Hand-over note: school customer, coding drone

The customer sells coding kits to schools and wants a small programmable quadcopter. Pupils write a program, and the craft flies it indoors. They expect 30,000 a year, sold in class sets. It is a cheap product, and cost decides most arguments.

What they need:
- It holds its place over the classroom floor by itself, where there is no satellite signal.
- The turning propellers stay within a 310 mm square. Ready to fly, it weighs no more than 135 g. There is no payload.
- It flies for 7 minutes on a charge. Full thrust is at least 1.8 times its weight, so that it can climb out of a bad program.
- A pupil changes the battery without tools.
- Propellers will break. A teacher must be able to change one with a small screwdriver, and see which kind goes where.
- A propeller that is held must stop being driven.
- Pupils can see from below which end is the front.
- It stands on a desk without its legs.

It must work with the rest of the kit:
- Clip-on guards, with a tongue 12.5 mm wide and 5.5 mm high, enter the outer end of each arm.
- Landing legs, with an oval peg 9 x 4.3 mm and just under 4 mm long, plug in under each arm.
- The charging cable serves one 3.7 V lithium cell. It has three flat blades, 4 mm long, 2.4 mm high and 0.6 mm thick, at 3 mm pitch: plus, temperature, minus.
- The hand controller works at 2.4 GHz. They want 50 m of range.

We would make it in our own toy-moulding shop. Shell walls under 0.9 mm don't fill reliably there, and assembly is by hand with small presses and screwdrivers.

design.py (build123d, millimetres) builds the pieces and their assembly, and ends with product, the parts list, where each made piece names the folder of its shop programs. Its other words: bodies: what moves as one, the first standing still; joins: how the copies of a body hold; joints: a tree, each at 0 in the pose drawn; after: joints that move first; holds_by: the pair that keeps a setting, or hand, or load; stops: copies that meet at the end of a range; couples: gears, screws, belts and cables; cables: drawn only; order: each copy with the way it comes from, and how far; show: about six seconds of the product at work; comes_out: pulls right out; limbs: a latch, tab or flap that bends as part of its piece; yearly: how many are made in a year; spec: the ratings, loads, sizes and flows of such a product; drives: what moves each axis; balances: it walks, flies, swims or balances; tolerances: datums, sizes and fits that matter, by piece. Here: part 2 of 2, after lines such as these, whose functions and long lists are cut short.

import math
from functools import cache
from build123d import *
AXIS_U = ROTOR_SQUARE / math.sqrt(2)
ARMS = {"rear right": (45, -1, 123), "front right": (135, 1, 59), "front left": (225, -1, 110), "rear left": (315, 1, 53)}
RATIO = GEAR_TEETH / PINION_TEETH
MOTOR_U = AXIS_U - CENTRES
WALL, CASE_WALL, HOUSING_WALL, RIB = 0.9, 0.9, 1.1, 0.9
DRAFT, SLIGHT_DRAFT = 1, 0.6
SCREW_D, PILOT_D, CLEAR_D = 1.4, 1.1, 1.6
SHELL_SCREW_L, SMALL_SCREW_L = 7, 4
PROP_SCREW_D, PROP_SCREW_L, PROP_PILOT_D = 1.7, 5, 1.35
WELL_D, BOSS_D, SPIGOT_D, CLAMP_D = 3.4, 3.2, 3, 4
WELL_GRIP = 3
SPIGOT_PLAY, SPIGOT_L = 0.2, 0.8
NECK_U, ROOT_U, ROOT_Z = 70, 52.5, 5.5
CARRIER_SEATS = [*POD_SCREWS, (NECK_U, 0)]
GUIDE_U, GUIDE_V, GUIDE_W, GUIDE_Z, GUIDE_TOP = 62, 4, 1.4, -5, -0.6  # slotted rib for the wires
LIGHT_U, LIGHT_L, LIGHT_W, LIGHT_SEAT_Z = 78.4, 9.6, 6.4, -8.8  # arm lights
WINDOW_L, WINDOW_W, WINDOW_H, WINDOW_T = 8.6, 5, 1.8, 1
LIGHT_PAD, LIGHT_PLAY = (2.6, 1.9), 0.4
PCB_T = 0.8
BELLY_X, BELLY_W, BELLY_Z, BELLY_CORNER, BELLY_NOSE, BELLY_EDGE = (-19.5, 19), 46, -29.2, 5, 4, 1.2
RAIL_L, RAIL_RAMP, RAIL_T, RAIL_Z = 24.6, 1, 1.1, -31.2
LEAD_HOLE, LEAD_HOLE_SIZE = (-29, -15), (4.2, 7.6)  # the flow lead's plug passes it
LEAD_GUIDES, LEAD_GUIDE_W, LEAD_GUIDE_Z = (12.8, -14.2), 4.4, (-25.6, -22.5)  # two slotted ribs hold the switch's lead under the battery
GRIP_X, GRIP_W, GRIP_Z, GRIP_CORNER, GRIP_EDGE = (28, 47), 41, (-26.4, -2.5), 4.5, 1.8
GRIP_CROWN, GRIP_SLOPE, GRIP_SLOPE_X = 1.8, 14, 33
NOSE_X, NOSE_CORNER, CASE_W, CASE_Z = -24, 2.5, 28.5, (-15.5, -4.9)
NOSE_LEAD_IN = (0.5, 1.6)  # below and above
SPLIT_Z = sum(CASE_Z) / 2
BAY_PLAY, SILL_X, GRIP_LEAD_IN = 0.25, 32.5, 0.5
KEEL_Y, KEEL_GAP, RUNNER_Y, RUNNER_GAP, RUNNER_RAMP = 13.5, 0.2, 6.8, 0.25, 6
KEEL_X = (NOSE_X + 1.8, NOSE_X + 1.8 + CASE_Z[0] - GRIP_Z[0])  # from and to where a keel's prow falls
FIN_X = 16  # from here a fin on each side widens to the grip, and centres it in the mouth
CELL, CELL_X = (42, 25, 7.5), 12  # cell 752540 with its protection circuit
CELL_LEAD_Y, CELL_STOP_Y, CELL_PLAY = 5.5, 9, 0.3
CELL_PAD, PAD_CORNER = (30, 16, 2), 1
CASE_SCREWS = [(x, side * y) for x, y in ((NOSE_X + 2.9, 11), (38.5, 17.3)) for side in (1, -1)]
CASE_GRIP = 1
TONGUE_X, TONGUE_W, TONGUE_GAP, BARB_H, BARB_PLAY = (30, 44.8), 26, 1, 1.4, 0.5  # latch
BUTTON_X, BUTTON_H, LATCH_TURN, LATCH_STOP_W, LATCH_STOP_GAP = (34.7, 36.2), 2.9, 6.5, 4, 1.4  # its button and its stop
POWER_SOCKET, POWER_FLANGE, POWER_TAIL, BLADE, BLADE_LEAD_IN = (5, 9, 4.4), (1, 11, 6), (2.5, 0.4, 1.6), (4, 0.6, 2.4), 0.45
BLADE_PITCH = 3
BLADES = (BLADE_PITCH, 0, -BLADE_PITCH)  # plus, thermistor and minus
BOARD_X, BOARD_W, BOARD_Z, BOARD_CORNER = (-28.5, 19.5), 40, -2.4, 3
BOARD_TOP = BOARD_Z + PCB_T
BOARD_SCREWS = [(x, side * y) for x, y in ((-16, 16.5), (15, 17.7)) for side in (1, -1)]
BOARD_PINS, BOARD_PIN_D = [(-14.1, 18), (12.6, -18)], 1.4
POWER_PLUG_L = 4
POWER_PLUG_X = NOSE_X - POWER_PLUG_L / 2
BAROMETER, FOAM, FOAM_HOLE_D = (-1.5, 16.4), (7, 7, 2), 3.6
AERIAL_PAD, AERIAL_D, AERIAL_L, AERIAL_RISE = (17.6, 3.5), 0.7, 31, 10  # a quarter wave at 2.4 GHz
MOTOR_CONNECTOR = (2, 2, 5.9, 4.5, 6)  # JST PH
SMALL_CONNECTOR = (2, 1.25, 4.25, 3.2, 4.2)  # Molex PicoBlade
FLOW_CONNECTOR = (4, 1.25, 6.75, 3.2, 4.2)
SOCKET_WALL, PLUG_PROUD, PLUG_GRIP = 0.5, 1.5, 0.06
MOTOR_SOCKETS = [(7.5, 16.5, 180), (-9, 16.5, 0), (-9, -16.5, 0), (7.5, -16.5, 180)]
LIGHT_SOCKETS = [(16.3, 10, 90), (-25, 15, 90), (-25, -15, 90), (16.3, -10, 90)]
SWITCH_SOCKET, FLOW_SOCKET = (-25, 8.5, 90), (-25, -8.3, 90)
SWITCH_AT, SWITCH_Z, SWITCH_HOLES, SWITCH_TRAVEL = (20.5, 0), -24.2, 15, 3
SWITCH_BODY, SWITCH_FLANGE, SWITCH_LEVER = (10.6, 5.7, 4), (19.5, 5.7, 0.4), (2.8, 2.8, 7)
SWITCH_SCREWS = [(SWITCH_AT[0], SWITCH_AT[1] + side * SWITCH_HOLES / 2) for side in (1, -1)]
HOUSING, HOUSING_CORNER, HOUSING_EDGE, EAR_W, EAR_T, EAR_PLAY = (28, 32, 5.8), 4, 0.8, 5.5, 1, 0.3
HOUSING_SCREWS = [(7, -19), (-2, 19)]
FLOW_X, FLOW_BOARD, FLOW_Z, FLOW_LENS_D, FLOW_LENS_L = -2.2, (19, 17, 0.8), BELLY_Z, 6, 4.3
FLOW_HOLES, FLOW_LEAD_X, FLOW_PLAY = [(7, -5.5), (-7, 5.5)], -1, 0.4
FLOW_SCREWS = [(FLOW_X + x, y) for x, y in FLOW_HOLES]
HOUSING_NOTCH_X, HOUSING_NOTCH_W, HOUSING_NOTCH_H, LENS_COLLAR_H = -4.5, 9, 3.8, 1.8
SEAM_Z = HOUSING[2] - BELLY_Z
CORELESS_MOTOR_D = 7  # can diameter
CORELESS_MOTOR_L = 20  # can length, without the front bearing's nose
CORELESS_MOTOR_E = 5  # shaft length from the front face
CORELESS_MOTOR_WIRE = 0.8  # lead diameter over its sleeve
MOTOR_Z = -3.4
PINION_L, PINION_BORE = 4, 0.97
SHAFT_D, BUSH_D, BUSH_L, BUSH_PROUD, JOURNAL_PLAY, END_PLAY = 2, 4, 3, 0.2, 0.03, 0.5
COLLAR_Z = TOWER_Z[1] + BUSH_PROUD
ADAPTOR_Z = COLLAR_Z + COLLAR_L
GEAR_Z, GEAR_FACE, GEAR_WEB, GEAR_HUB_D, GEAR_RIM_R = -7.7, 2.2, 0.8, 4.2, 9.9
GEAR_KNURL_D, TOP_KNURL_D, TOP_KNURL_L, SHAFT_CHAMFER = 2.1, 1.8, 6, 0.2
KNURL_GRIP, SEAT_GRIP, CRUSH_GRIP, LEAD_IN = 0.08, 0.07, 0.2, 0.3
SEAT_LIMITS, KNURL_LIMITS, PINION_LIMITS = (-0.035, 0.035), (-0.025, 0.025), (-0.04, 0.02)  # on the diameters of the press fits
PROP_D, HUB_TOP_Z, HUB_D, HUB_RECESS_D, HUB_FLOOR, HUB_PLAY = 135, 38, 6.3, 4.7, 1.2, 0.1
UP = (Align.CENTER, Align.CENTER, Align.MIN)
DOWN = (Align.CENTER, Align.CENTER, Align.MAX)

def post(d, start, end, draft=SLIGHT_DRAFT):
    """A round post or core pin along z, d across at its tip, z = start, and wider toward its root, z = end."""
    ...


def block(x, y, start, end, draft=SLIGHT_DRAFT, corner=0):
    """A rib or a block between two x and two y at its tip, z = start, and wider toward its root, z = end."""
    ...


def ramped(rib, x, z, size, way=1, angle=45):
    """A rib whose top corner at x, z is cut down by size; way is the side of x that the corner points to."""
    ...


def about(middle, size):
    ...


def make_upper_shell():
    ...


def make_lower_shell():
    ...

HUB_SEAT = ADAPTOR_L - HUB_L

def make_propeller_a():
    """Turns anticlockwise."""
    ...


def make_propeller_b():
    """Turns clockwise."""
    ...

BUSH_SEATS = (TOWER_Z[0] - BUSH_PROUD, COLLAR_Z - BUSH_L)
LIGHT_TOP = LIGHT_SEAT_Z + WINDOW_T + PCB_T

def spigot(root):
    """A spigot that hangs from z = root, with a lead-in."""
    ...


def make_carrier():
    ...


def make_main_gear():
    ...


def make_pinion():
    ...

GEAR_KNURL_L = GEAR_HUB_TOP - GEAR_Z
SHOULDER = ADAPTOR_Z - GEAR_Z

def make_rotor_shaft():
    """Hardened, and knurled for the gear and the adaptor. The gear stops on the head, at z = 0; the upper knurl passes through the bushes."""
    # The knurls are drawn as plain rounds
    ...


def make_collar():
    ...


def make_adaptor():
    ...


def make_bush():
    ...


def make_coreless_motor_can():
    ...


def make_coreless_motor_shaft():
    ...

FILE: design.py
# Battery: z = 0 is the joint of the case's halves

def case_form(side, inset=0):
    """One half of the case, solid: the box for the cell, and the grip."""
    end = side > 0
    with BuildPart() as grip:
        with BuildSketch() as plan:
            with Locations((sum(GRIP_X) / 2, 0)):
                Rectangle(GRIP_X[1] - GRIP_X[0] - 2 * inset, GRIP_W - 2 * inset)
            fillet(plan.vertices().group_by(Axis.X)[-1], GRIP_CORNER - inset)
        high = abs(GRIP_Z[end] - SPLIT_Z) - inset
        extrude(amount=side * (high + end), taper=DRAFT)
        if end:
            crown = (GRIP_W ** 2 / 4 + GRIP_CROWN ** 2) / (2 * GRIP_CROWN) - 2
            with Locations((0, 0, high - crown)):
                Cylinder(crown, 3 * GRIP_X[1], rotation=(0, 90, 0), mode=Mode.INTERSECT)
            slope = math.radians(GRIP_SLOPE)
            split(bisect_by=Plane((GRIP_SLOPE_X, 0, high), z_dir=(math.sin(slope), 0, math.cos(slope))), keep=Keep.BOTTOM)
        walls = [face for face in grip.faces() if abs(face.normal_at().Z) < 0.1 and face.normal_at().X > -0.9]
        fillet([edge for face in walls for edge in face.edges() if min(abs(v.Z) for v in edge.vertices()) > 1], GRIP_EDGE - inset)
        if not inset:
            front = grip.faces().sort_by(Axis.X)[0]
            chamfer([edge for edge in front.edges() if abs(edge.center().Z) > 1], GRIP_LEAD_IN)
    with BuildPart() as form:
        with BuildSketch() as plan:
            with Locations((NOSE_X + inset, 0)):
                Rectangle(GRIP_X[0] + 2 - NOSE_X - inset, CASE_W - 2 * inset, align=(Align.MIN, Align.CENTER))
            fillet(plan.vertices().group_by(Axis.X)[0], NOSE_CORNER - inset)
        extrude(amount=side * (CASE_Z[1] - SPLIT_Z - inset), taper=DRAFT)
        if end or not inset:
            chamfer(form.edges().group_by(Axis.Z)[-end].sort_by(Axis.X)[0], NOSE_LEAD_IN[end] - inset / 2)
        add(grip.part)
    return form.part


def latch_stop():
    """A cross that hangs from the top half over the button, so that a finger can't bend the tongue too far."""
    x, tip = sum(BUTTON_X) / 2, GRIP_Z[0] + CASE_WALL + LATCH_STOP_GAP - SPLIT_Z
    with BuildPart() as stop:
        for length, width in ((LATCH_STOP_W, CASE_WALL), (CASE_WALL, LATCH_STOP_W)):
            add(block(about(x, length), about(0, width), tip, GRIP_Z[1] - SPLIT_Z))
    return stop.part


def case_room(side):
    """The room in one half, with the window and the ribs that hold the socket, part its tails and stop the cell."""
    deep = side * (GRIP_Z[1] - GRIP_Z[0])
    with BuildPart() as room:
        add(case_form(side, CASE_WALL))
        add(block((NOSE_X - 1, NOSE_X + 2), about(0, POWER_SOCKET[1] + 0.1), side * (POWER_SOCKET[2] / 2 + 0.05), 0, DRAFT))
        for way in (1, -1):
            rib = NOSE_X + CASE_WALL + POWER_FLANGE[0] + 0.15
            add(block((rib, rib + CASE_WALL), (way * (POWER_SOCKET[1] / 2 + 0.2), way * CASE_W / 2), 0, side * 5), mode=Mode.SUBTRACT)
            tails, stop = NOSE_X + POWER_SOCKET[0] + 0.3, CELL_X - CELL[0] / 2 - CELL_PLAY
            add(block((tails, tails + POWER_TAIL[0] + 1), about(way * BLADE_PITCH / 2, RIB), 0, side * 5), mode=Mode.SUBTRACT)
            add(block((stop - RIB, stop), (way * CELL_STOP_Y, way * CASE_W / 2), 0, side * 5), mode=Mode.SUBTRACT)
        with Locations(*CASE_SCREWS):
            add(post(BOSS_D if side > 0 else WELL_D + 2 * CASE_WALL, 0, deep), mode=Mode.SUBTRACT)
        if side > 0:
            add(latch_stop(), mode=Mode.SUBTRACT)
    return room.part


def case_runners():
    roof, top, front = CASE_Z[1] - SPLIT_Z, BOARD_Z - RUNNER_GAP - SPLIT_Z, NOSE_X + NOSE_LEAD_IN[1] + 0.5
    return [ramped(block((front, GRIP_X[0] + 0.7), about(side * RUNNER_Y, RIB), top, roof - 0.3), front, top, top - roof - 0.1, -1, RUNNER_RAMP) for side in (1, -1)]


def case_keels():
    floor, deep = SPLIT_Z - CASE_Z[0], SPLIT_Z - GRIP_Z[0]
    keels = [block((NOSE_X + 1, GRIP_X[0] + 0.85), about(side * KEEL_Y, RIB), deep, floor - 0.3) for side in (1, -1)]
    return [ramped(keel, KEEL_X[0], deep, KEEL_X[1] - KEEL_X[0], -1).mirror(Plane.XY) for keel in keels]


def case_fins():
    with BuildPart() as fins:
        with BuildSketch():
            Polygon((FIN_X, CASE_W / 2 - 0.3), (GRIP_X[0] + 0.5, CASE_W / 2 - 0.3), (GRIP_X[0] + 0.5, GRIP_W / 2 - 0.1), align=None)
            mirror(about=Plane.XZ)
        extrude(amount=-RIB)
    return fins.part


def make_case_top():
    with BuildPart() as top:
        add(case_form(1))
        add(case_room(1), mode=Mode.SUBTRACT)
        add(case_runners())
        add(latch_stop().split(Plane.XY, keep=Keep.BOTTOM))
        with Locations(*CASE_SCREWS):
            add(spigot(0))
            add(post(PILOT_D, SMALL_SCREW_L, -SPIGOT_L, 0), mode=Mode.SUBTRACT)
    return top.part


def case_openings():
    """Screw wells, and the slot that frees the latch tongue."""
    low = GRIP_Z[0] - SPLIT_Z
    with BuildPart() as openings:
        with BuildSketch(Plane.XY.offset(low - 2)):
            with Locations((TONGUE_X[1], 0)):
                Rectangle(TONGUE_X[1] - TONGUE_X[0] + TONGUE_GAP - 0.15, TONGUE_W + 2 * TONGUE_GAP, align=(Align.MAX, Align.CENTER))
                Rectangle(TONGUE_X[1] - TONGUE_X[0], TONGUE_W, align=(Align.MAX, Align.CENTER), mode=Mode.SUBTRACT)
        extrude(amount=2 + CASE_WALL)
        with Locations(*CASE_SCREWS):
            add(post(WELL_D, -SPIGOT_L - CASE_GRIP, low - 1))
            add(post(CLEAR_D, -SPIGOT_L, -SPIGOT_L - CASE_GRIP, 0))
    return openings.part


def make_case_bottom():
    low, catch = GRIP_Z[0] - SPLIT_Z, SILL_X - BARB_PLAY
    with BuildPart() as bottom:
        add(case_form(-1))
        add(case_room(-1), mode=Mode.SUBTRACT)
        add(case_keels())
        add(case_fins())
        # The barb drops behind the bay's sill; a finger on the button lifts it
        with BuildSketch(Plane.XZ):
            Polygon((TONGUE_X[0], low), (catch - 0.25, low - BARB_H), (catch, low - BARB_H), (catch, low), align=None)
            Polygon((BUTTON_X[0], low), (BUTTON_X[0] + 0.1, low - BUTTON_H), (BUTTON_X[1] - 0.3, low - BUTTON_H), (BUTTON_X[1], low), align=None)
        extrude(amount=TONGUE_W / 2, both=True)
        with Locations(*CASE_SCREWS):
            add(post(SPIGOT_D + SPIGOT_PLAY, -SPIGOT_L, 0, 3), mode=Mode.SUBTRACT)
        add(case_openings(), mode=Mode.SUBTRACT)
    return bottom.part


def make_cell():
    with BuildPart() as cell:
        Box(*CELL, align=UP)
        fillet(cell.edges().filter_by(Axis.X), 2)
    return cell.part


def make_pad(size):
    with BuildPart() as pad:
        with BuildSketch():
            RectangleRounded(*size[:2], PAD_CORNER)
        extrude(amount=size[2])
    return pad.part


def make_cell_pad():
    return make_pad(CELL_PAD)


def make_barometer_frame():
    with BuildPart() as frame:
        add(make_pad(FOAM))
        Hole(FOAM_HOLE_D / 2)
    return frame.part


def make_barometer_foam():
    return make_pad(FOAM)


def make_battery_socket():
    """Its mouth is at x = 0. Each slot is flared, and each contact ends in a solder tail."""
    forward = (Align.MIN, Align.CENTER, Align.CENTER)
    slot = BLADE[1] - PLUG_GRIP, BLADE[2] + 0.1
    with BuildPart() as flare:
        for x, wider in ((0, 2 * BLADE_LEAD_IN), (2 * BLADE_LEAD_IN, 0)):
            with BuildSketch(Plane.YZ.offset(x)):
                Rectangle(slot[0] + wider, slot[1] + wider)
        loft(ruled=True)
    with BuildPart() as socket:
        Box(*POWER_SOCKET, align=forward)
        with Locations((CASE_WALL + 0.05, 0)):
            Box(*POWER_FLANGE, align=forward)
        with Locations(*((0, y) for y in BLADES)):
            Box(BLADE[0] + 0.3, *slot, align=forward, mode=Mode.SUBTRACT)
            add(flare.part, mode=Mode.SUBTRACT)
            with Locations((POWER_SOCKET[0], 0)):
                Box(*POWER_TAIL, align=forward)
    return socket.part


def make_battery_plug():
    """Hangs under the main board, z = 0, with three blades toward the battery."""
    drop = BOARD_Z - SPLIT_Z
    with BuildPart() as plug:
        Box(POWER_PLUG_L, POWER_SOCKET[1], drop + POWER_SOCKET[2] / 2, align=DOWN)
        with Locations(*((POWER_PLUG_L / 2, y, -drop) for y in BLADES)):
            Box(*BLADE, align=(Align.MIN, Align.CENTER, Align.CENTER))
        chamfer(plug.edges().group_by(Axis.X)[-1].filter_by(Axis.Y), 0.6)
        chamfer(plug.edges().group_by(Axis.X)[-1].filter_by(Axis.Z), 0.2)
    return plug.part


# Boards, lights and connectors

def make_main_board():
    with BuildPart() as board:
        with BuildSketch():
            with Locations((sum(BOARD_X) / 2, 0)):
                RectangleRounded(BOARD_X[1] - BOARD_X[0], BOARD_W, BOARD_CORNER)
            with Locations(*BOARD_SCREWS, *BOARD_PINS):
                Circle(CLEAR_D / 2, mode=Mode.SUBTRACT)
        extrude(amount=PCB_T)
    return board.part


def make_aerial():
    with BuildPart() as aerial:
        with BuildLine(Plane.XZ) as path:
            FilletPolyline((0, 0), (0, AERIAL_RISE), (AERIAL_RISE - AERIAL_L, AERIAL_RISE), radius=3)
        with BuildSketch():
            Circle(AERIAL_D / 2)
        sweep(path=path.line)
    return aerial.part


def make_light_board():
    """Carries a red lamp, for the rear arms."""
    with BuildPart() as board:
        Box(LIGHT_L, LIGHT_W, PCB_T, align=UP)
    return board.part


def make_front_light_board():
    """Carries a blue lamp, which shows the pilot the heading."""
    return make_light_board()


def make_light_window():
    """Its flange lies on z = 0, and the lamp sits in its hollow."""
    with BuildPart() as window:
        Box(LIGHT_L, LIGHT_W, WINDOW_T, align=UP)
        add(block(about(0, WINDOW_L - 0.1), about(0, WINDOW_W - 0.1), -WINDOW_H, 0, DRAFT, 1.2))
        add(block(about(0, WINDOW_L - 2 * WINDOW_T), about(0, WINDOW_W - 2 * WINDOW_T), WINDOW_T - WINDOW_H, WINDOW_T, DRAFT, 0.4), mode=Mode.SUBTRACT)
    return window.part


def make_plug(connector, grip=PLUG_GRIP):
    """A wire plug with its key, where it sits in its socket."""
    _, _, length, width, high = connector
    with BuildPart() as plug:
        with Locations((0, 0, 2 * SOCKET_WALL)):
            Box(length - 2 * SOCKET_WALL + grip, width - 2 * SOCKET_WALL + grip, high - 2 * SOCKET_WALL + PLUG_PROUD, align=UP)
        with Locations((0, width / 2, high / 2)):
            Box(1, SOCKET_WALL, high / 2 + PLUG_PROUD, align=(Align.CENTER, Align.MAX, Align.MIN))
    return plug.part


def make_socket(connector):
    with BuildPart() as socket:
        Box(*connector[2:], align=UP)
        add(make_plug(connector, 0), mode=Mode.SUBTRACT)
    return socket.part


def make_switch():
    """Its flange lies on z = 0, and its terminals point up."""
    with BuildPart() as switch:
        Box(*SWITCH_FLANGE, align=UP)
        Box(*SWITCH_BODY, align=UP)
        with GridLocations(SWITCH_HOLES, 0, 2, 1):
            Hole(CLEAR_D / 2)
        with Locations((0, 0, SWITCH_BODY[2])):
            with GridLocations(SWITCH_TRAVEL, 0, 3, 1):
                Box(1.4, 0.4, 2, align=UP)
        Box(SWITCH_LEVER[0] + SWITCH_TRAVEL, SWITCH_LEVER[1] + 0.1, 1, align=UP, mode=Mode.SUBTRACT)
        with Locations((0, 0, 1)):
            Box(SWITCH_LEVER[0] + SWITCH_TRAVEL + 2, SWITCH_LEVER[1] + 1.1, 2, align=UP, mode=Mode.SUBTRACT)
    return switch.part


def make_switch_lever():
    with BuildPart() as lever:
        with Locations((0, 0, 1)):
            Box(*SWITCH_LEVER[:2], SWITCH_LEVER[2] + 1, align=DOWN)
            Box(SWITCH_LEVER[0] + 2, SWITCH_LEVER[1] + 1, 1.95, align=UP)
    return lever.part


def housing_room():
    """z = 0 is the belly's underside."""
    length, width, deep = HOUSING
    floor = HOUSING_WALL - deep
    with BuildPart() as room:
        add(block(about(0, length - 2 * HOUSING_WALL), about(0, width - 2 * HOUSING_WALL), floor, 0, DRAFT, HOUSING_CORNER - HOUSING_WALL))
        add(block(about(HOUSING_NOTCH_X, HOUSING_NOTCH_W), (-width / 2 - 1, -width / 2 + 2), -HOUSING_NOTCH_H, 0, DRAFT))
        with Locations(*FLOW_SCREWS):
            add(post(BOSS_D, 0, -deep), mode=Mode.SUBTRACT)
            add(post(PILOT_D, floor + 0.6, 0, 0))
        # A collar centres the lens, and a rib under the board stands where the socket would if the module were turned round
        with Locations((FLOW_X, 0)):
            add(post(FLOW_LENS_D + FLOW_PLAY + 2 * RIB, floor + LENS_COLLAR_H, -deep), mode=Mode.SUBTRACT)
        add(block(about(FLOW_X - FLOW_LEAD_X, RIB), (FLOW_BOARD[1] / 2 - 3, FLOW_BOARD[1] / 2), 0, -deep), mode=Mode.SUBTRACT)
    return room.part


def make_belly_housing():
    length, width, deep = HOUSING
    reach = BELLY_W / 2 - RAIL_T - EAR_PLAY
    with BuildPart() as housing:
        add(block(about(0, length), about(0, width), -deep, 0, DRAFT, HOUSING_CORNER))
        fillet(housing.edges().group_by(Axis.Z)[0], HOUSING_EDGE)
        # The ears reach to the rails, which centre the housing
        for x, y in HOUSING_SCREWS:
            add(block(about(x, EAR_W), (0, math.copysign(reach, y)), -EAR_T, 0, DRAFT, 1.5))
        add(housing_room(), mode=Mode.SUBTRACT)
        with Locations(*HOUSING_SCREWS):
            Hole(CLEAR_D / 2)
        with Locations((FLOW_X, 0)):
            add(post(FLOW_LENS_D + FLOW_PLAY, HOUSING_WALL + LENS_COLLAR_H - deep, -deep), mode=Mode.SUBTRACT)
    return housing.part


def make_flow_module():
    """A board with a lens that looks down, and the socket for its lead."""
    # The socket and the lead's plug are one block
    with BuildPart() as module:
        Box(*FLOW_BOARD, align=UP)
        with Locations(*FLOW_HOLES):
            Hole(CLEAR_D / 2)
        Box(FLOW_LENS_D + 1.5, FLOW_LENS_D + 1.5, 2, align=DOWN)
        Cylinder(FLOW_LENS_D / 2, FLOW_LENS_L, align=DOWN)
        chamfer(module.edges().sort_by(Axis.Z)[0], LEAD_IN)
        with Locations((0, 0, -FLOW_LENS_L)):
            Cone(1.8, 0.8, 0.6, align=UP, mode=Mode.SUBTRACT)
        with Locations((FLOW_LEAD_X, -FLOW_BOARD[1] / 2)):
            Box(FLOW_CONNECTOR[2], FLOW_CONNECTOR[4], FLOW_CONNECTOR[3], align=(Align.CENTER, Align.MIN, Align.MAX))
    return module.part


def make_screw(d, length):
    """Pan-head screw for plastics, with a cross recess."""
    head_d, head_h = 1.9 * d, 0.83 * d
    with BuildPart() as screw:
        Cylinder(head_d / 2, head_h, align=UP)
        fillet(screw.edges().sort_by(Axis.Z)[-1], 0.4 * d)
        Cylinder(d / 2, length - 0.8 * d, align=DOWN)
        with Locations((0, 0, -length)):
            Cone(0.15, d / 2, 0.8 * d, align=UP)
        with Locations((0, 0, head_h)):
            Box(d, 0.25 * d, 0.5 * d, align=DOWN, mode=Mode.SUBTRACT)
            Box(0.25 * d, d, 0.5 * d, align=DOWN, mode=Mode.SUBTRACT)
    return screw.part


# Places in the craft

HEADINGS = [heading for heading, _, _ in ARMS.values()]
CLOCKWISE, ANTICLOCKWISE = ([arm for arm in ARMS if ARMS[arm][1] == turn] for turn in (-1, 1))
REAR, FRONT = ([arm for arm in ARMS if arm.startswith(end)] for end in ("rear", "front"))
OVER, ACROSS = Rot(180, 0, 0), Rot(0, 0, 90)


def at(x=0, y=0, z=0):
    return Pos(x, y, SEAM_Z + z)


def in_arm(heading, u, v=0, z=0):
    return Rot(0, 0, heading) * at(u, v, z)


def in_arms(u, z, arms=ARMS):
    return [in_arm(ARMS[arm][0], u, 0, z) for arm in arms]


def on_rotors(z, turns=(1, -1)):
    """Turned with the blades."""
    return [in_arm(heading, AXIS_U, 0, z) * Rot(0, 0, blades - heading) for heading, turn, blades in ARMS.values() if turn in turns]


def on_board(x, y, turn=0):
    return at(x, y, BOARD_TOP) * Rot(0, 0, turn)


def xyz(place):
    return [round(value, 3) for value in place.position]


def copies(name, count, first=1):
    return [f"{name}-{n}" for n in range(first, first + count)]


SHELL_SCREWS = [in_arm(heading, u, v, top - WELL_GRIP) * OVER for heading in HEADINGS for (u, v), top in [*((seat, 0) for seat in CARRIER_SEATS), ((ROOT_U, 0), ROOT_Z)]]
SMALL_SCREWS = {
    "board": [at(x, y, BOARD_TOP) for x, y in BOARD_SCREWS],
    "switch": [at(x, y, SWITCH_Z + SWITCH_FLANGE[2]) for x, y in SWITCH_SCREWS],
    "flow": [at(x, y, FLOW_Z + FLOW_BOARD[2]) for x, y in FLOW_SCREWS],
    "housing": [at(x, y, BELLY_Z - EAR_T) * OVER for x, y in HOUSING_SCREWS],
    "case": [at(x, y, SPLIT_Z - SPIGOT_L - CASE_GRIP) * OVER for x, y in CASE_SCREWS]}
SMALL_SOCKETS = [*LIGHT_SOCKETS, SWITCH_SOCKET]
CELL_Z = CASE_Z[0] + CASE_WALL


def small_screws(use):
    uses = list(SMALL_SCREWS)
    return copies("Small screw", len(SMALL_SCREWS[use]), 1 + sum(len(SMALL_SCREWS[earlier]) for earlier in uses[:uses.index(use)]))


def copy_on(n, first, first_arms, second):
    """The copy on the arm of that number, of a piece that comes in two kinds."""
    kinds = [first if arm in first_arms else second for arm in ARMS][:n]
    return f"{kinds[-1]}-{kinds.count(kinds[-1])}"


def propeller(n):
    return copy_on(n, "Propeller A", ANTICLOCKWISE, "Propeller B")


def motor(part, n):
    return copy_on(n, f"Motor {part}", CLOCKWISE, f"Reverse motor {part}")


def light_board(n):
    return copy_on(n, "Light board", REAR, "Front light board")


if __name__ == "__main__":
    propeller_a, propeller_b, propeller_screw = make_propeller_a(), make_propeller_b(), make_screw(PROP_SCREW_D, PROP_SCREW_L)
    carrier, bush, shaft, gear, collar, adaptor = make_carrier(), make_bush(), make_rotor_shaft(), make_main_gear(), make_collar(), make_adaptor()
    can, motor_shaft, pinion = make_coreless_motor_can(), make_coreless_motor_shaft(), make_pinion()
    window, light, front_light = make_light_window(), make_light_board(), make_front_light_board()
    motor_socket, motor_plug = make_socket(MOTOR_CONNECTOR), make_plug(MOTOR_CONNECTOR)
    small_socket, small_plug = make_socket(SMALL_CONNECTOR), make_plug(SMALL_CONNECTOR)
    shell_screw, small_screw = make_screw(SCREW_D, SHELL_SCREW_L), make_screw(SCREW_D, SMALL_SCREW_L)
    assembly = Compound(children=[
        at() * make_lower_shell(),  # Lower shell-1
        at() * make_upper_shell(),  # Upper shell-1
        *[place * carrier for place in in_arms(AXIS_U, 0)],  # Carrier
        *[in_arm(heading, AXIS_U, 0, z) * bush for heading in HEADINGS for z in BUSH_SEATS],  # Bush
        *[place * shaft for place in in_arms(AXIS_U, GEAR_Z)],  # Rotor shaft
        *[place * gear for place in in_arms(AXIS_U, GEAR_Z)],  # Main gear
        *[place * collar for place in in_arms(AXIS_U, COLLAR_Z)],  # Collar
        *[place * adaptor for place in on_rotors(ADAPTOR_Z)],  # Adaptor
        *[place * propeller_a for place in on_rotors(HUB_TOP_Z, [1])],  # Propeller A
        *[place * propeller_b for place in on_rotors(HUB_TOP_Z, [-1])],  # Propeller B
        *[place * propeller_screw for place in on_rotors(HUB_TOP_Z + HUB_SEAT + HUB_FLOOR)],  # Propeller screw
        *[place * OVER * can for place in in_arms(MOTOR_U, MOTOR_Z, CLOCKWISE)],  # Motor can
        *[place * OVER * motor_shaft for place in in_arms(MOTOR_U, MOTOR_Z, CLOCKWISE)],  # Motor shaft
        *[place * OVER * can for place in in_arms(MOTOR_U, MOTOR_Z, ANTICLOCKWISE)],  # Reverse motor can
        *[place * OVER * motor_shaft for place in in_arms(MOTOR_U, MOTOR_Z, ANTICLOCKWISE)],  # Reverse motor shaft
        *[place * Rot(0, 0, 180) * pinion for place in in_arms(MOTOR_U, MOTOR_Z - CORELESS_MOTOR_E)],  # Pinion
        *[place * window for place in in_arms(LIGHT_U, LIGHT_SEAT_Z)],  # Light window
        *[place * OVER * light for place in in_arms(LIGHT_U, LIGHT_TOP, REAR)],  # Light board
        *[place * OVER * front_light for place in in_arms(LIGHT_U, LIGHT_TOP, FRONT)],  # Front light board
        at(z=BOARD_Z) * make_main_board(),  # Main board-1

        on_board(*BAROMETER) * make_barometer_frame(),  # Barometer frame-1
        on_board(*BAROMETER) * Pos(0, 0, FOAM[2]) * make_barometer_foam(),  # Barometer foam-1
        on_board(*AERIAL_PAD) * make_aerial(),  # Aerial-1
        at(POWER_PLUG_X, 0, BOARD_Z) * make_battery_plug(),  # Battery plug-1
        *[on_board(*place) * motor_socket for place in MOTOR_SOCKETS],  # Motor socket
        *[on_board(*place) * motor_plug for place in MOTOR_SOCKETS],  # Motor plug
        *[on_board(*place) * small_socket for place in SMALL_SOCKETS],  # Small socket
        *[on_board(*place) * small_plug for place in SMALL_SOCKETS],  # Small plug
        on_board(*FLOW_SOCKET) * make_socket(FLOW_CONNECTOR),  # Flow socket-1
        on_board(*FLOW_SOCKET) * make_plug(FLOW_CONNECTOR),  # Flow plug-1
        at(*SWITCH_AT, SWITCH_Z) * ACROSS * make_switch(),  # Power switch-1
        at(SWITCH_AT[0], SWITCH_AT[1] - SWITCH_TRAVEL / 2, SWITCH_Z) * ACROSS * make_switch_lever(),  # Switch lever-1
        at(z=BELLY_Z) * make_belly_housing(),  # Belly housing-1
        at(FLOW_X, 0, FLOW_Z) * make_flow_module(),  # Flow module-1
        at(z=SPLIT_Z) * make_case_bottom(),  # Case bottom-1
        at(z=SPLIT_Z) * make_case_top(),  # Case top-1
        at(CELL_X, 0, CELL_Z) * make_cell(),  # Cell-1
        at(CELL_X, 0, CELL_Z + CELL[2]) * make_cell_pad(),  # Cell pad-1
        at(NOSE_X, 0, SPLIT_Z) * make_battery_socket(),  # Battery socket-1
        *[place * shell_screw for place in SHELL_SCREWS],  # Shell screw
        *[place * small_screw for places in SMALL_SCREWS.values() for place in places],  # Small screw
    ])


# Wiring

UPWARD, DOWNWARD, FORWARD = Vector(0, 0, 1), Vector(0, 0, -1), Vector(-1, 0, 0)
LEAD_BEND = 2.9


def wire(colour, d, places, first, last, body="frame"):
    """A wire through those places; first and last are its directions at the ends."""
    points = [place.position for place in places]
    ways = [first, *((b - a).normalized() + (c - b).normalized() for a, b, c in zip(points, points[1:], points[2:])), last]
    return {"d": d, "finish": f"{colour} plastic",
            "through": [[body, xyz(place), [round(value, 3) for value in Vector(way).normalized()]] for place, way in zip(places, ways)]}


def into_plug(source, socket, connector, pin, bend):
    """An arch from the side of source down into one pin of a plug."""
    pins, pitch, _, _, high = connector
    end = on_board(*socket) * Pos((pin - (pins - 1) / 2) * pitch, 0, high + PLUG_PROUD)
    back = source.position - end.position
    back = Vector(back.X, back.Y).normalized()
    return [Pos(end.position + back * bend + UPWARD * (bend + 0.5)), Pos(end.position + back * 0.25 * bend + UPWARD * (0.66 * bend + 0.5)), end]


def arm_wires(n, heading, turn):
    wires = []
    for pin, side in enumerate((1, -1)):
        # Over the top of the can, down the slot of its sleeve, and either side of the screw posts
        top, down = MOTOR_Z + CORELESS_MOTOR_L, MOTOR_U - CORELESS_MOTOR_D / 2 - 0.65
        arch = [(down + LEAD_BEND * (1 + math.cos(angle)), 0.55, top - 0.4 + LEAD_BEND * math.sin(angle)) for angle in (k * math.pi / 4 for k in range(5))]
        way = [*arch, (down, 0.55, top - 4), (down, 0.55, 9), (down - 1.2, 0.7, 5.6),
               (down - 5.5, 2.4, 3.2), (NECK_U, GUIDE_V, 0), (GUIDE_U, GUIDE_V, -2.2), (ROOT_U, GUIDE_V, 0.5), (36, 2.5, 9)]
        places = [in_arm(heading, u, side * v, z) for u, v, z in way]
        colour = (("red", "blue") if turn < 0 else ("white", "black"))[pin]
        wires.append(wire(colour, CORELESS_MOTOR_WIRE, places + into_plug(places[-1], MOTOR_SOCKETS[n], MOTOR_CONNECTOR, pin, 4.5), UPWARD, DOWNWARD))
        way = [(LIGHT_U + LIGHT_PAD[0], LIGHT_PAD[1], LIGHT_TOP), (LIGHT_U - 0.5, 2.8, -3.9), (NECK_U, GUIDE_V, -4), (GUIDE_U, GUIDE_V, -4.2), (ROOT_U, GUIDE_V, -3.4), (39, 4, 3.5)]
        places = [in_arm(heading, u, side * v, z) for u, v, z in way]
        wires.append(wire(("red", "black")[pin], 0.6, places + into_plug(places[-1], LIGHT_SOCKETS[n], SMALL_CONNECTOR, pin, 3.4), UPWARD, DOWNWARD))
    return wires


# The flow lead's loop under the nose
FLOW_LOOPS = {"black": ((-30, -20.5, -26.5), (-26.5, -24, -30.2), (-19, -23.5, -32.5), (-11.5, -20.6, -32.2)),
              "yellow": ((-30.5, -19.5, -28), (-27, -24, -31.9), (-19, -24.3, -33.6), (-9.5, -20.8, -33.4)),
              "red": ((-31.7, -19.5, -29.2), (-28.5, -24.6, -33), (-21, -25.3, -34.2), (-12, -20.6, -34.2)),
              "white": ((-29.5, -18, -28.5), (-26.5, -22, -32.2), (-19, -21.5, -33.3), (-13, -19.5, -33))}


def flow_wires():
    wires = []
    for pin, (colour, loop) in enumerate(FLOW_LOOPS.items()):
        step = (pin - 1.5) * FLOW_CONNECTOR[1]
        x, z = FLOW_X + FLOW_LEAD_X - step, FLOW_Z - FLOW_CONNECTOR[3] / 2
        places = [at(x, -FLOW_BOARD[1] / 2, z), at(x - 1, -HOUSING[1] / 2, z - 0.4), *(at(*point) for point in loop[::-1]),
                  *(at(LEAD_HOLE[0], LEAD_HOLE[1] + step, z) for z in (-20.5, -14)), at(LEAD_HOLE[0] - 2.5, FLOW_SOCKET[1] - 5 + step, 4.5)]
        wires.append(wire(colour, 1, places + into_plug(places[-1], FLOW_SOCKET, FLOW_CONNECTOR, pin, 3.8), Vector(0, -1, 0), DOWNWARD))
    return wires


def switch_wires():
    """From the middle terminal and the one toward +y, forward between the keels, and up in front of the battery's nose."""
    wires = []
    for pin in (0, 1):
        y, low, rise = SWITCH_AT[1] + pin * SWITCH_TRAVEL, LEAD_GUIDE_Z[0] + 0.5 + pin, SWITCH_SOCKET[1] + (pin - 0.5) * SMALL_CONNECTOR[1]
        places = [at(SWITCH_AT[0] - 0.2, y, SWITCH_Z + SWITCH_BODY[2] + 1.2), at(SWITCH_AT[0] - 4.5, 0.6 * y, -21), at(LEAD_GUIDES[0], 0, low + 0.6),
                  at(0, 0, low), at(LEAD_GUIDES[1], 0, low), at(-20, 2.5 + pin, -21), at(-26, rise - 1, -16.5), at(-30.3, rise, -8), at(-31, rise, 2.5)]
        wires.append(wire("red", 0.8, places + into_plug(places[-1], SWITCH_SOCKET, SMALL_CONNECTOR, pin, 3), FORWARD, DOWNWARD))
    return wires


def cell_wires():
    """The cell's own three leads. They are soldered to the socket's tails before both are laid in the case."""
    tails = NOSE_X + POWER_SOCKET[0] + POWER_TAIL[0]
    return [wire(colour, d, [at(CELL_X - CELL[0] / 2, y * CELL_LEAD_Y / BLADE_PITCH, SPLIT_Z), at(tails, y, SPLIT_Z)], FORWARD, FORWARD, "battery")
            for (colour, d), y in zip((("red", 1.6), ("yellow", 0.8), ("black", 1.6)), BLADES)]


def drive_steps(n):
    """One rotor's drive, built aside."""
    return [
        {"group": f"gear {n}", "steps": [{"put": [f"Rotor shaft-{n}"]}, {"put": [f"Main gear-{n}"], "from": [0, 0, 1], "travel": 36}]},
        {"group": f"motor {n}", "steps": [{"put": [motor("can", n), motor("shaft", n)]}, {"put": [f"Pinion-{n}"], "from": [0, 0, -1], "travel": 8}]},
        {"group": f"drive {n}", "steps": [
            {"put": [f"Carrier-{n}"]},
            {"put": [f"Bush-{2 * n - 1}"], "from": [0, 0, -1], "travel": 8},
            {"put": [f"Bush-{2 * n}"], "from": [0, 0, 1], "travel": 8},
            {"put": [f"@gear {n}"], "from": [0, 0, -1], "travel": 36},
            {"put": [f"Collar-{n}"], "from": [0, 0, 1], "travel": 12},
            {"put": [f"Adaptor-{n}"], "from": [0, 0, 1], "travel": 10},
            {"put": [f"@motor {n}"], "from": [0, 0, 1], "travel": 44}]}]


def from_above(names, travel=45):
    return {"put": names, "from": [0, 0, 1], "travel": travel}


def from_below(names, travel=40):
    return {"put": names, "from": [0, 0, -1], "travel": travel}


def made(name, material, finish):
    return {name: {"folder": name.lower().replace(" ", "_"), "material": material, "finish": finish}}


def bought(name, what, material, finish, grams):
    return {name: {"bought": what, "material": material, "finish": finish, "grams": grams}}


def within(limits, *points):
    """Holds the diameters at these points between a lower and an upper limit."""
    return {"features": [{"at": [round(value, 3) for value in point], "size": list(limits)} for point in points]}


WHITE, IVORY = "#eeeaf0 plastic", "#f0ead8 plastic"
# Seen from its shaft, which points down, a motor turns as its rotor does seen from above
MOTOR = "coreless motor 7 x 20, shaft 1, 3.7 V, 48000 rpm, clockwise, red and blue leads"
REVERSE_MOTOR = "coreless motor 7 x 20, shaft 1, 3.7 V, 48000 rpm, anticlockwise, white and black leads"
SWITCH = "slide switch SS-12F15, SPDT, 0.5 A, 3 mm travel, lever 7"
NUMBERED = list(enumerate(ARMS, 1))
# A held motor would draw 8 A through its 0.46 ohm; the peak is the limit that the processor keeps by each motor's shunt
MOTOR_NM_PER_A, MOTOR_RATED_A, MOTOR_PEAK_A, MESH_EFFICIENCY, MOTOR_LOADED_RPM = 0.00074, 1.4, 2, 0.9, 36000
FULL_THRUST = 0.6  # newtons a rotor at 5,600 rpm, twice its share of the weight; it hovers at 3,900 rpm and 3.7 mN m
LIFT_AT = (0.35 * PROP_D, 0, -1)  # each blade lifts half of it, centred at 0.7 of the radius
TONGUE_Z = GRIP_Z[0] + CASE_WALL / 2

product = {
    "name": "S1 coding drone",
    "yearly": 30000,
    "pieces": {
        **made("Upper shell", "ABS", WHITE), **made("Lower shell", "ABS", WHITE), **made("Belly housing", "ABS", WHITE),
        **made("Case top", "ABS", WHITE), **made("Case bottom", "ABS", WHITE),
        **made("Propeller A", "PP", WHITE), **made("Propeller B", "PP", WHITE),
        **made("Carrier", "PA6", "black plastic"),
        **made("Main gear", "PA6", IVORY), **made("Pinion", "acetal (POM)", IVORY), **made("Adaptor", "acetal (POM)", IVORY),
        **made("Rotor shaft", "stainless steel 420", "steel"), **made("Collar", "stainless steel 303", "steel"),
        **made("Light window", "PC", "clear"), **made("Main board", "FR4", "red plastic"),
        **made("Light board", "FR4", "white plastic"), **made("Front light board", "FR4", "white plastic"),
        **made("Barometer frame", "foam", "black foam"), **made("Barometer foam", "foam", "black foam"), **made("Cell pad", "foam", "black foam"),
        **bought("Bush", "sintered bronze bush 2 x 4 x 3", "sintered bronze, oil-soaked", "bronze", 0.18),
        **bought("Motor can", MOTOR, "steel, nickel plated", "nickel", 3.31),
        **bought("Motor shaft", MOTOR, "stainless steel", "steel", 0.18),
        **bought("Reverse motor can", REVERSE_MOTOR, "steel, nickel plated", "nickel", 3.31),
        **bought("Reverse motor shaft", REVERSE_MOTOR, "stainless steel", "steel", 0.18),
        **bought("Cell", "lithium polymer pouch cell 752540, 3.7 V, 500 mAh, 25 C, with protection circuit that blocks a reversed charger, thermistor 10k, three leads", "cell in aluminium foil", "aluminium", 12.5),
        **bought("Battery socket", "battery blade socket, 3 poles, pitch 3, 10 A, solder tails", "PA6", "black plastic", 0.35),
        **bought("Battery plug", "battery blade header, 3 poles, pitch 3, 10 A, right angle", "PA6", "black plastic", 0.6),
        **bought("Aerial", "insulated solid wire 0.7 x 31, aerial for 2.4 GHz", "copper", "grey plastic", 0.04),
        **bought("Motor socket", "JST PH header B2B-PH-K, 2 pins, 2 A", "PA6", IVORY, 0.1),
        **bought("Motor plug", "JST PH plug PHR-2, 2 pins, 2 A", "PA6", IVORY, 0.06),
        **bought("Small socket", "PicoBlade header 53047-0210, 2 pins, 1 A", "PA6", IVORY, 0.04),
        **bought("Small plug", "PicoBlade plug 51021-0200, 2 pins, 1 A", "PA6", IVORY, 0.02),
        **bought("Flow socket", "PicoBlade header 53047-0410, 4 pins, 1 A", "PA6", IVORY, 0.08),
        **bought("Flow plug", "PicoBlade plug 51021-0400, 4 pins, 1 A", "PA6", IVORY, 0.04),
        **bought("Power switch", SWITCH, "steel", "nickel", 0.6), **bought("Switch lever", SWITCH, "acetal (POM)", "black plastic", 0.08),
        **bought("Flow module", "optical flow sensor module with lens, 3 V 20 mA, serial", "FR4", "black plastic", 0.9),
        "Shell screw": {"bought": f"TAPPING {SCREW_D}x{SHELL_SCREW_L}"},
        "Small screw": {"bought": f"TAPPING {SCREW_D}x{SMALL_SCREW_L}"},
        "Propeller screw": {"bought": f"TAPPING {PROP_SCREW_D}x{PROP_SCREW_L}", "finish": "blackened steel"}},
    "bodies": {
        "frame": ["Lower shell-1", "Upper shell-1"],
        **{f"{arm} rotor": [propeller(n), *(f"{name}-{n}" for name in ("Rotor shaft", "Main gear", "Collar", "Adaptor", "Propeller screw"))] for n, arm in NUMBERED},
        **{f"{arm} motor": [motor("shaft", n), f"Pinion-{n}"] for n, arm in NUMBERED},
        "battery": ["Case bottom-1", "Case top-1", "Cell-1", "Cell pad-1", "Battery socket-1", *small_screws("case")],
        "lever": ["Switch lever-1"]},
    "joins": [
        *([f"{a}-{n}", f"{b}-{n}", "press"] for n, _ in NUMBERED for a, b in
          (("Main gear", "Rotor shaft"), ("Adaptor", "Rotor shaft"), ("Motor plug", "Motor socket"))),
        *([*pair, "press"] for n, _ in NUMBERED for pair in ((f"Pinion-{n}", motor("shaft", n)), (motor("can", n), f"Carrier-{n}"))),
        *([f"Bush-{2 * n - k}", f"Carrier-{n}", "press"] for n, _ in NUMBERED for k in (0, 1)),
        *([plug, socket, "press"] for plug, socket in zip([*copies("Small plug", 5), "Flow plug-1"], [*copies("Small socket", 5), "Flow socket-1"])),
        *([socket, "Main board-1", "solder"] for socket in [*copies("Motor socket", 4), *copies("Small socket", 5), "Flow socket-1", "Battery plug-1", "Aerial-1"]),
        ["Barometer frame-1", "Main board-1", "glue"], ["Barometer foam-1", "Barometer frame-1", "glue"],
        ["Cell-1", "Case bottom-1", "glue"], ["Cell pad-1", "Cell-1", "glue"]],
    "tolerances": {
        "Pinion": within(PINION_LIMITS, (0, 0, PINION_L / 2)),
        "Main gear": within(SEAT_LIMITS, (0, 0, GEAR_KNURL_L / 2)),
        "Adaptor": within(SEAT_LIMITS, (0, 0, TOP_KNURL_L / 2)),
        "Carrier": within(SEAT_LIMITS, *((0, 0, z + BUSH_L / 2) for z in BUSH_SEATS)),
        "Rotor shaft": within(KNURL_LIMITS, (GEAR_KNURL_D / 2, 0, GEAR_KNURL_L / 2), (TOP_KNURL_D / 2, 0, SHOULDER + TOP_KNURL_L / 2))},
    "joints": [
        *({"name": f"{arm} {part}", "type": "hinge", "on": "frame", "moves": f"{arm} {part}", "at": xyz(in_arm(heading, u)), "axis": [0, 0, turn]}
          for arm, (heading, turn, _) in ARMS.items() for part, u in (("rotor", AXIS_U), ("motor", MOTOR_U))),
        {"name": "battery", "type": "slide", "on": "frame", "moves": "battery", "at": xyz(at(SILL_X, 0, SPLIT_Z)), "axis": [1, 0, 0], "range": [0, 60],
         "comes_out": True, "after": {"latch": LATCH_TURN}, "holds_by": ["Case bottom-1", "Lower shell-1"]},
        {"name": "power", "type": "slide", "on": "frame", "moves": "lever", "at": xyz(at(*SWITCH_AT, SWITCH_Z)), "axis": [0, 1, 0], "range": [0, SWITCH_TRAVEL],
         "holds_by": ["Switch lever-1", "Power switch-1"]}],
    "limbs": [{"name": "latch", "of": "Case bottom-1", "at": xyz(at(TONGUE_X[1], 0, TONGUE_Z)), "axis": [0, 1, 0], "range": [0, LATCH_TURN],
               "box": [[TONGUE_X[0] - 0.3, -TONGUE_W / 2 - 0.3, GRIP_Z[0] - SPLIT_Z - BUTTON_H - 0.3], [TONGUE_X[1], TONGUE_W / 2 + 0.3, GRIP_Z[0] - SPLIT_Z + CASE_WALL + 0.3]]}],
    "stops": [{"joint": "battery", "at": 0, "between": ["Battery socket-1", "Battery plug-1"]},
              *({"joint": "power", "at": end, "between": ["Switch lever-1", "Power switch-1"]} for end in (0, SWITCH_TRAVEL))],
    "couples": [{"follows": f"{arm} motor", "drive": f"{arm} rotor", "ratio": -RATIO, "between": [f"Pinion-{n}", f"Main gear-{n}"]} for n, arm in NUMBERED],
    "drives": [{"joint": f"{arm} rotor", "by": [motor("can", n), motor("shaft", n)], "speed": round(6 * MOTOR_LOADED_RPM / RATIO), "brake": False,
                **{rating: round(amps * MOTOR_NM_PER_A * RATIO * MESH_EFFICIENCY, 4) for rating, amps in (("rated", MOTOR_RATED_A), ("peak", MOTOR_PEAK_A))}}
               for n, arm in NUMBERED],
    "balances": True,
    # Rails: 3.7 V from the cell, 3.8 A in a hover and 8 A at the peak, through the 10 A blades, the 10 A fuse F1 and the main transistor Q6 to the motors' plane;
    #   3.7 V, 0.1 A, from F1 through the 0.35 A resettable fuse F2, J11 and the power switch, for the lights and the regulator;
    #   3.0 V, 60 mA, from the regulator U5, for the processor, motion sensor, barometer, radio and flow module.
    # Motors: switched by the transistors Q1 to Q4 with flyback diodes, through J2 to J5 and two wires in each arm; two of each hand, with plus on pin 1.
    #   The processor reads a 20 milliohm shunt under each transistor, cuts the pulses back to 2 A, and stops all four when a rotor is held.
    # Lights: 10 mA each, blue in front and red behind, switched by Q5, through J6 to J9 and two wires in each arm.
    # Flow module: supply and serial line, through J10 and the four-wire lead under the nose.
    # Cell: the middle blade takes its thermistor to the processor. The kit's USB charging cable plugs into the same three poles of the pack, out of the craft;
    #   if it goes in upside down, the cell's protection circuit blocks it.
    # Stop: the power switch cuts the regulator and the lights, and through Q7 and Q6 the motors' supply.
    #   The radio's stop command makes the processor pull the gates of Q1 to Q4 low.
    #   A watchdog U6, apart from the processor, turns Q6 off when the control loop's pulses to it stop.
    "cables": [*(lead for n, (heading, turn, _) in enumerate(ARMS.values()) for lead in arm_wires(n, heading, turn)), *flow_wires(), *switch_wires(), *cell_wires()],
    "order": [
        *(step for n, _ in NUMBERED for step in drive_steps(n)),
        {"group": "board", "steps": [
            {"put": ["Main board-1"]},
            from_above([*copies("Motor socket", 4), *copies("Small socket", 5), "Flow socket-1"], 10),
            from_below(["Battery plug-1"], 10),
            from_above(["Barometer frame-1", "Aerial-1"], 10),
            from_above(["Barometer foam-1"], 10)]},
        {"group": "flow", "steps": [{"put": ["Belly housing-1"]}, from_above(["Flow module-1"], 12), from_above(small_screws("flow"), 12)]},
        {"group": "battery", "steps": [
            {"put": ["Case bottom-1"]}, from_above(["Cell-1", "Battery socket-1"], 12), from_above(["Cell pad-1"], 10),
            from_above(["Case top-1"], 12), from_below(small_screws("case"), 22)]},
        {"put": ["Lower shell-1"]},
        from_above(["Power switch-1", "Switch lever-1"]),
        from_above(small_screws("switch")),
        from_above(copies("Light window", 4), 20),
        from_above([light_board(n) for n, _ in NUMBERED], 20),
        *(from_above([f"@drive {n}"], 20) for n, _ in NUMBERED),
        from_above(["@board"], 25),
        from_above(small_screws("board"), 15),
        from_above([*copies("Motor plug", 4), *copies("Small plug", 5), "Flow plug-1"], 12),
        from_above(["Upper shell-1"], 40),
        from_below(copies("Shell screw", len(SHELL_SCREWS))),
        from_below(["@flow"], 12),
        from_below(small_screws("housing"), 15),
        from_above([propeller(n) for n, _ in NUMBERED], 20),
        from_above(copies("Propeller screw", 4), 12),
        {"put": ["@battery"], "from": [1, 0, 0], "travel": 70}],
    "show": [{"move": {"power": SWITCH_TRAVEL}, "seconds": 0.5},
             {"light": True, "seconds": 0.5},
             {"move": {f"{arm} rotor": 360 for arm in ARMS}, "seconds": 1.5},
             {"move": {f"{arm} rotor": 2520 for arm in ARMS}, "seconds": 3.5, "steady": True}],
    "spec": {"grams": 106, "volts": 3.7, "watts": 15, "run_hours": 0.12,
             "loads": [{"on": propeller(n), "newtons": FULL_THRUST / 2, "way": [0, 0, 1], "at": xyz(hub_top * Rot(0, 0, blade) * Pos(LIFT_AT))}
                       for (n, _), hub_top in zip(NUMBERED, on_rotors(HUB_TOP_Z)) for blade in (0, 180)]},
}
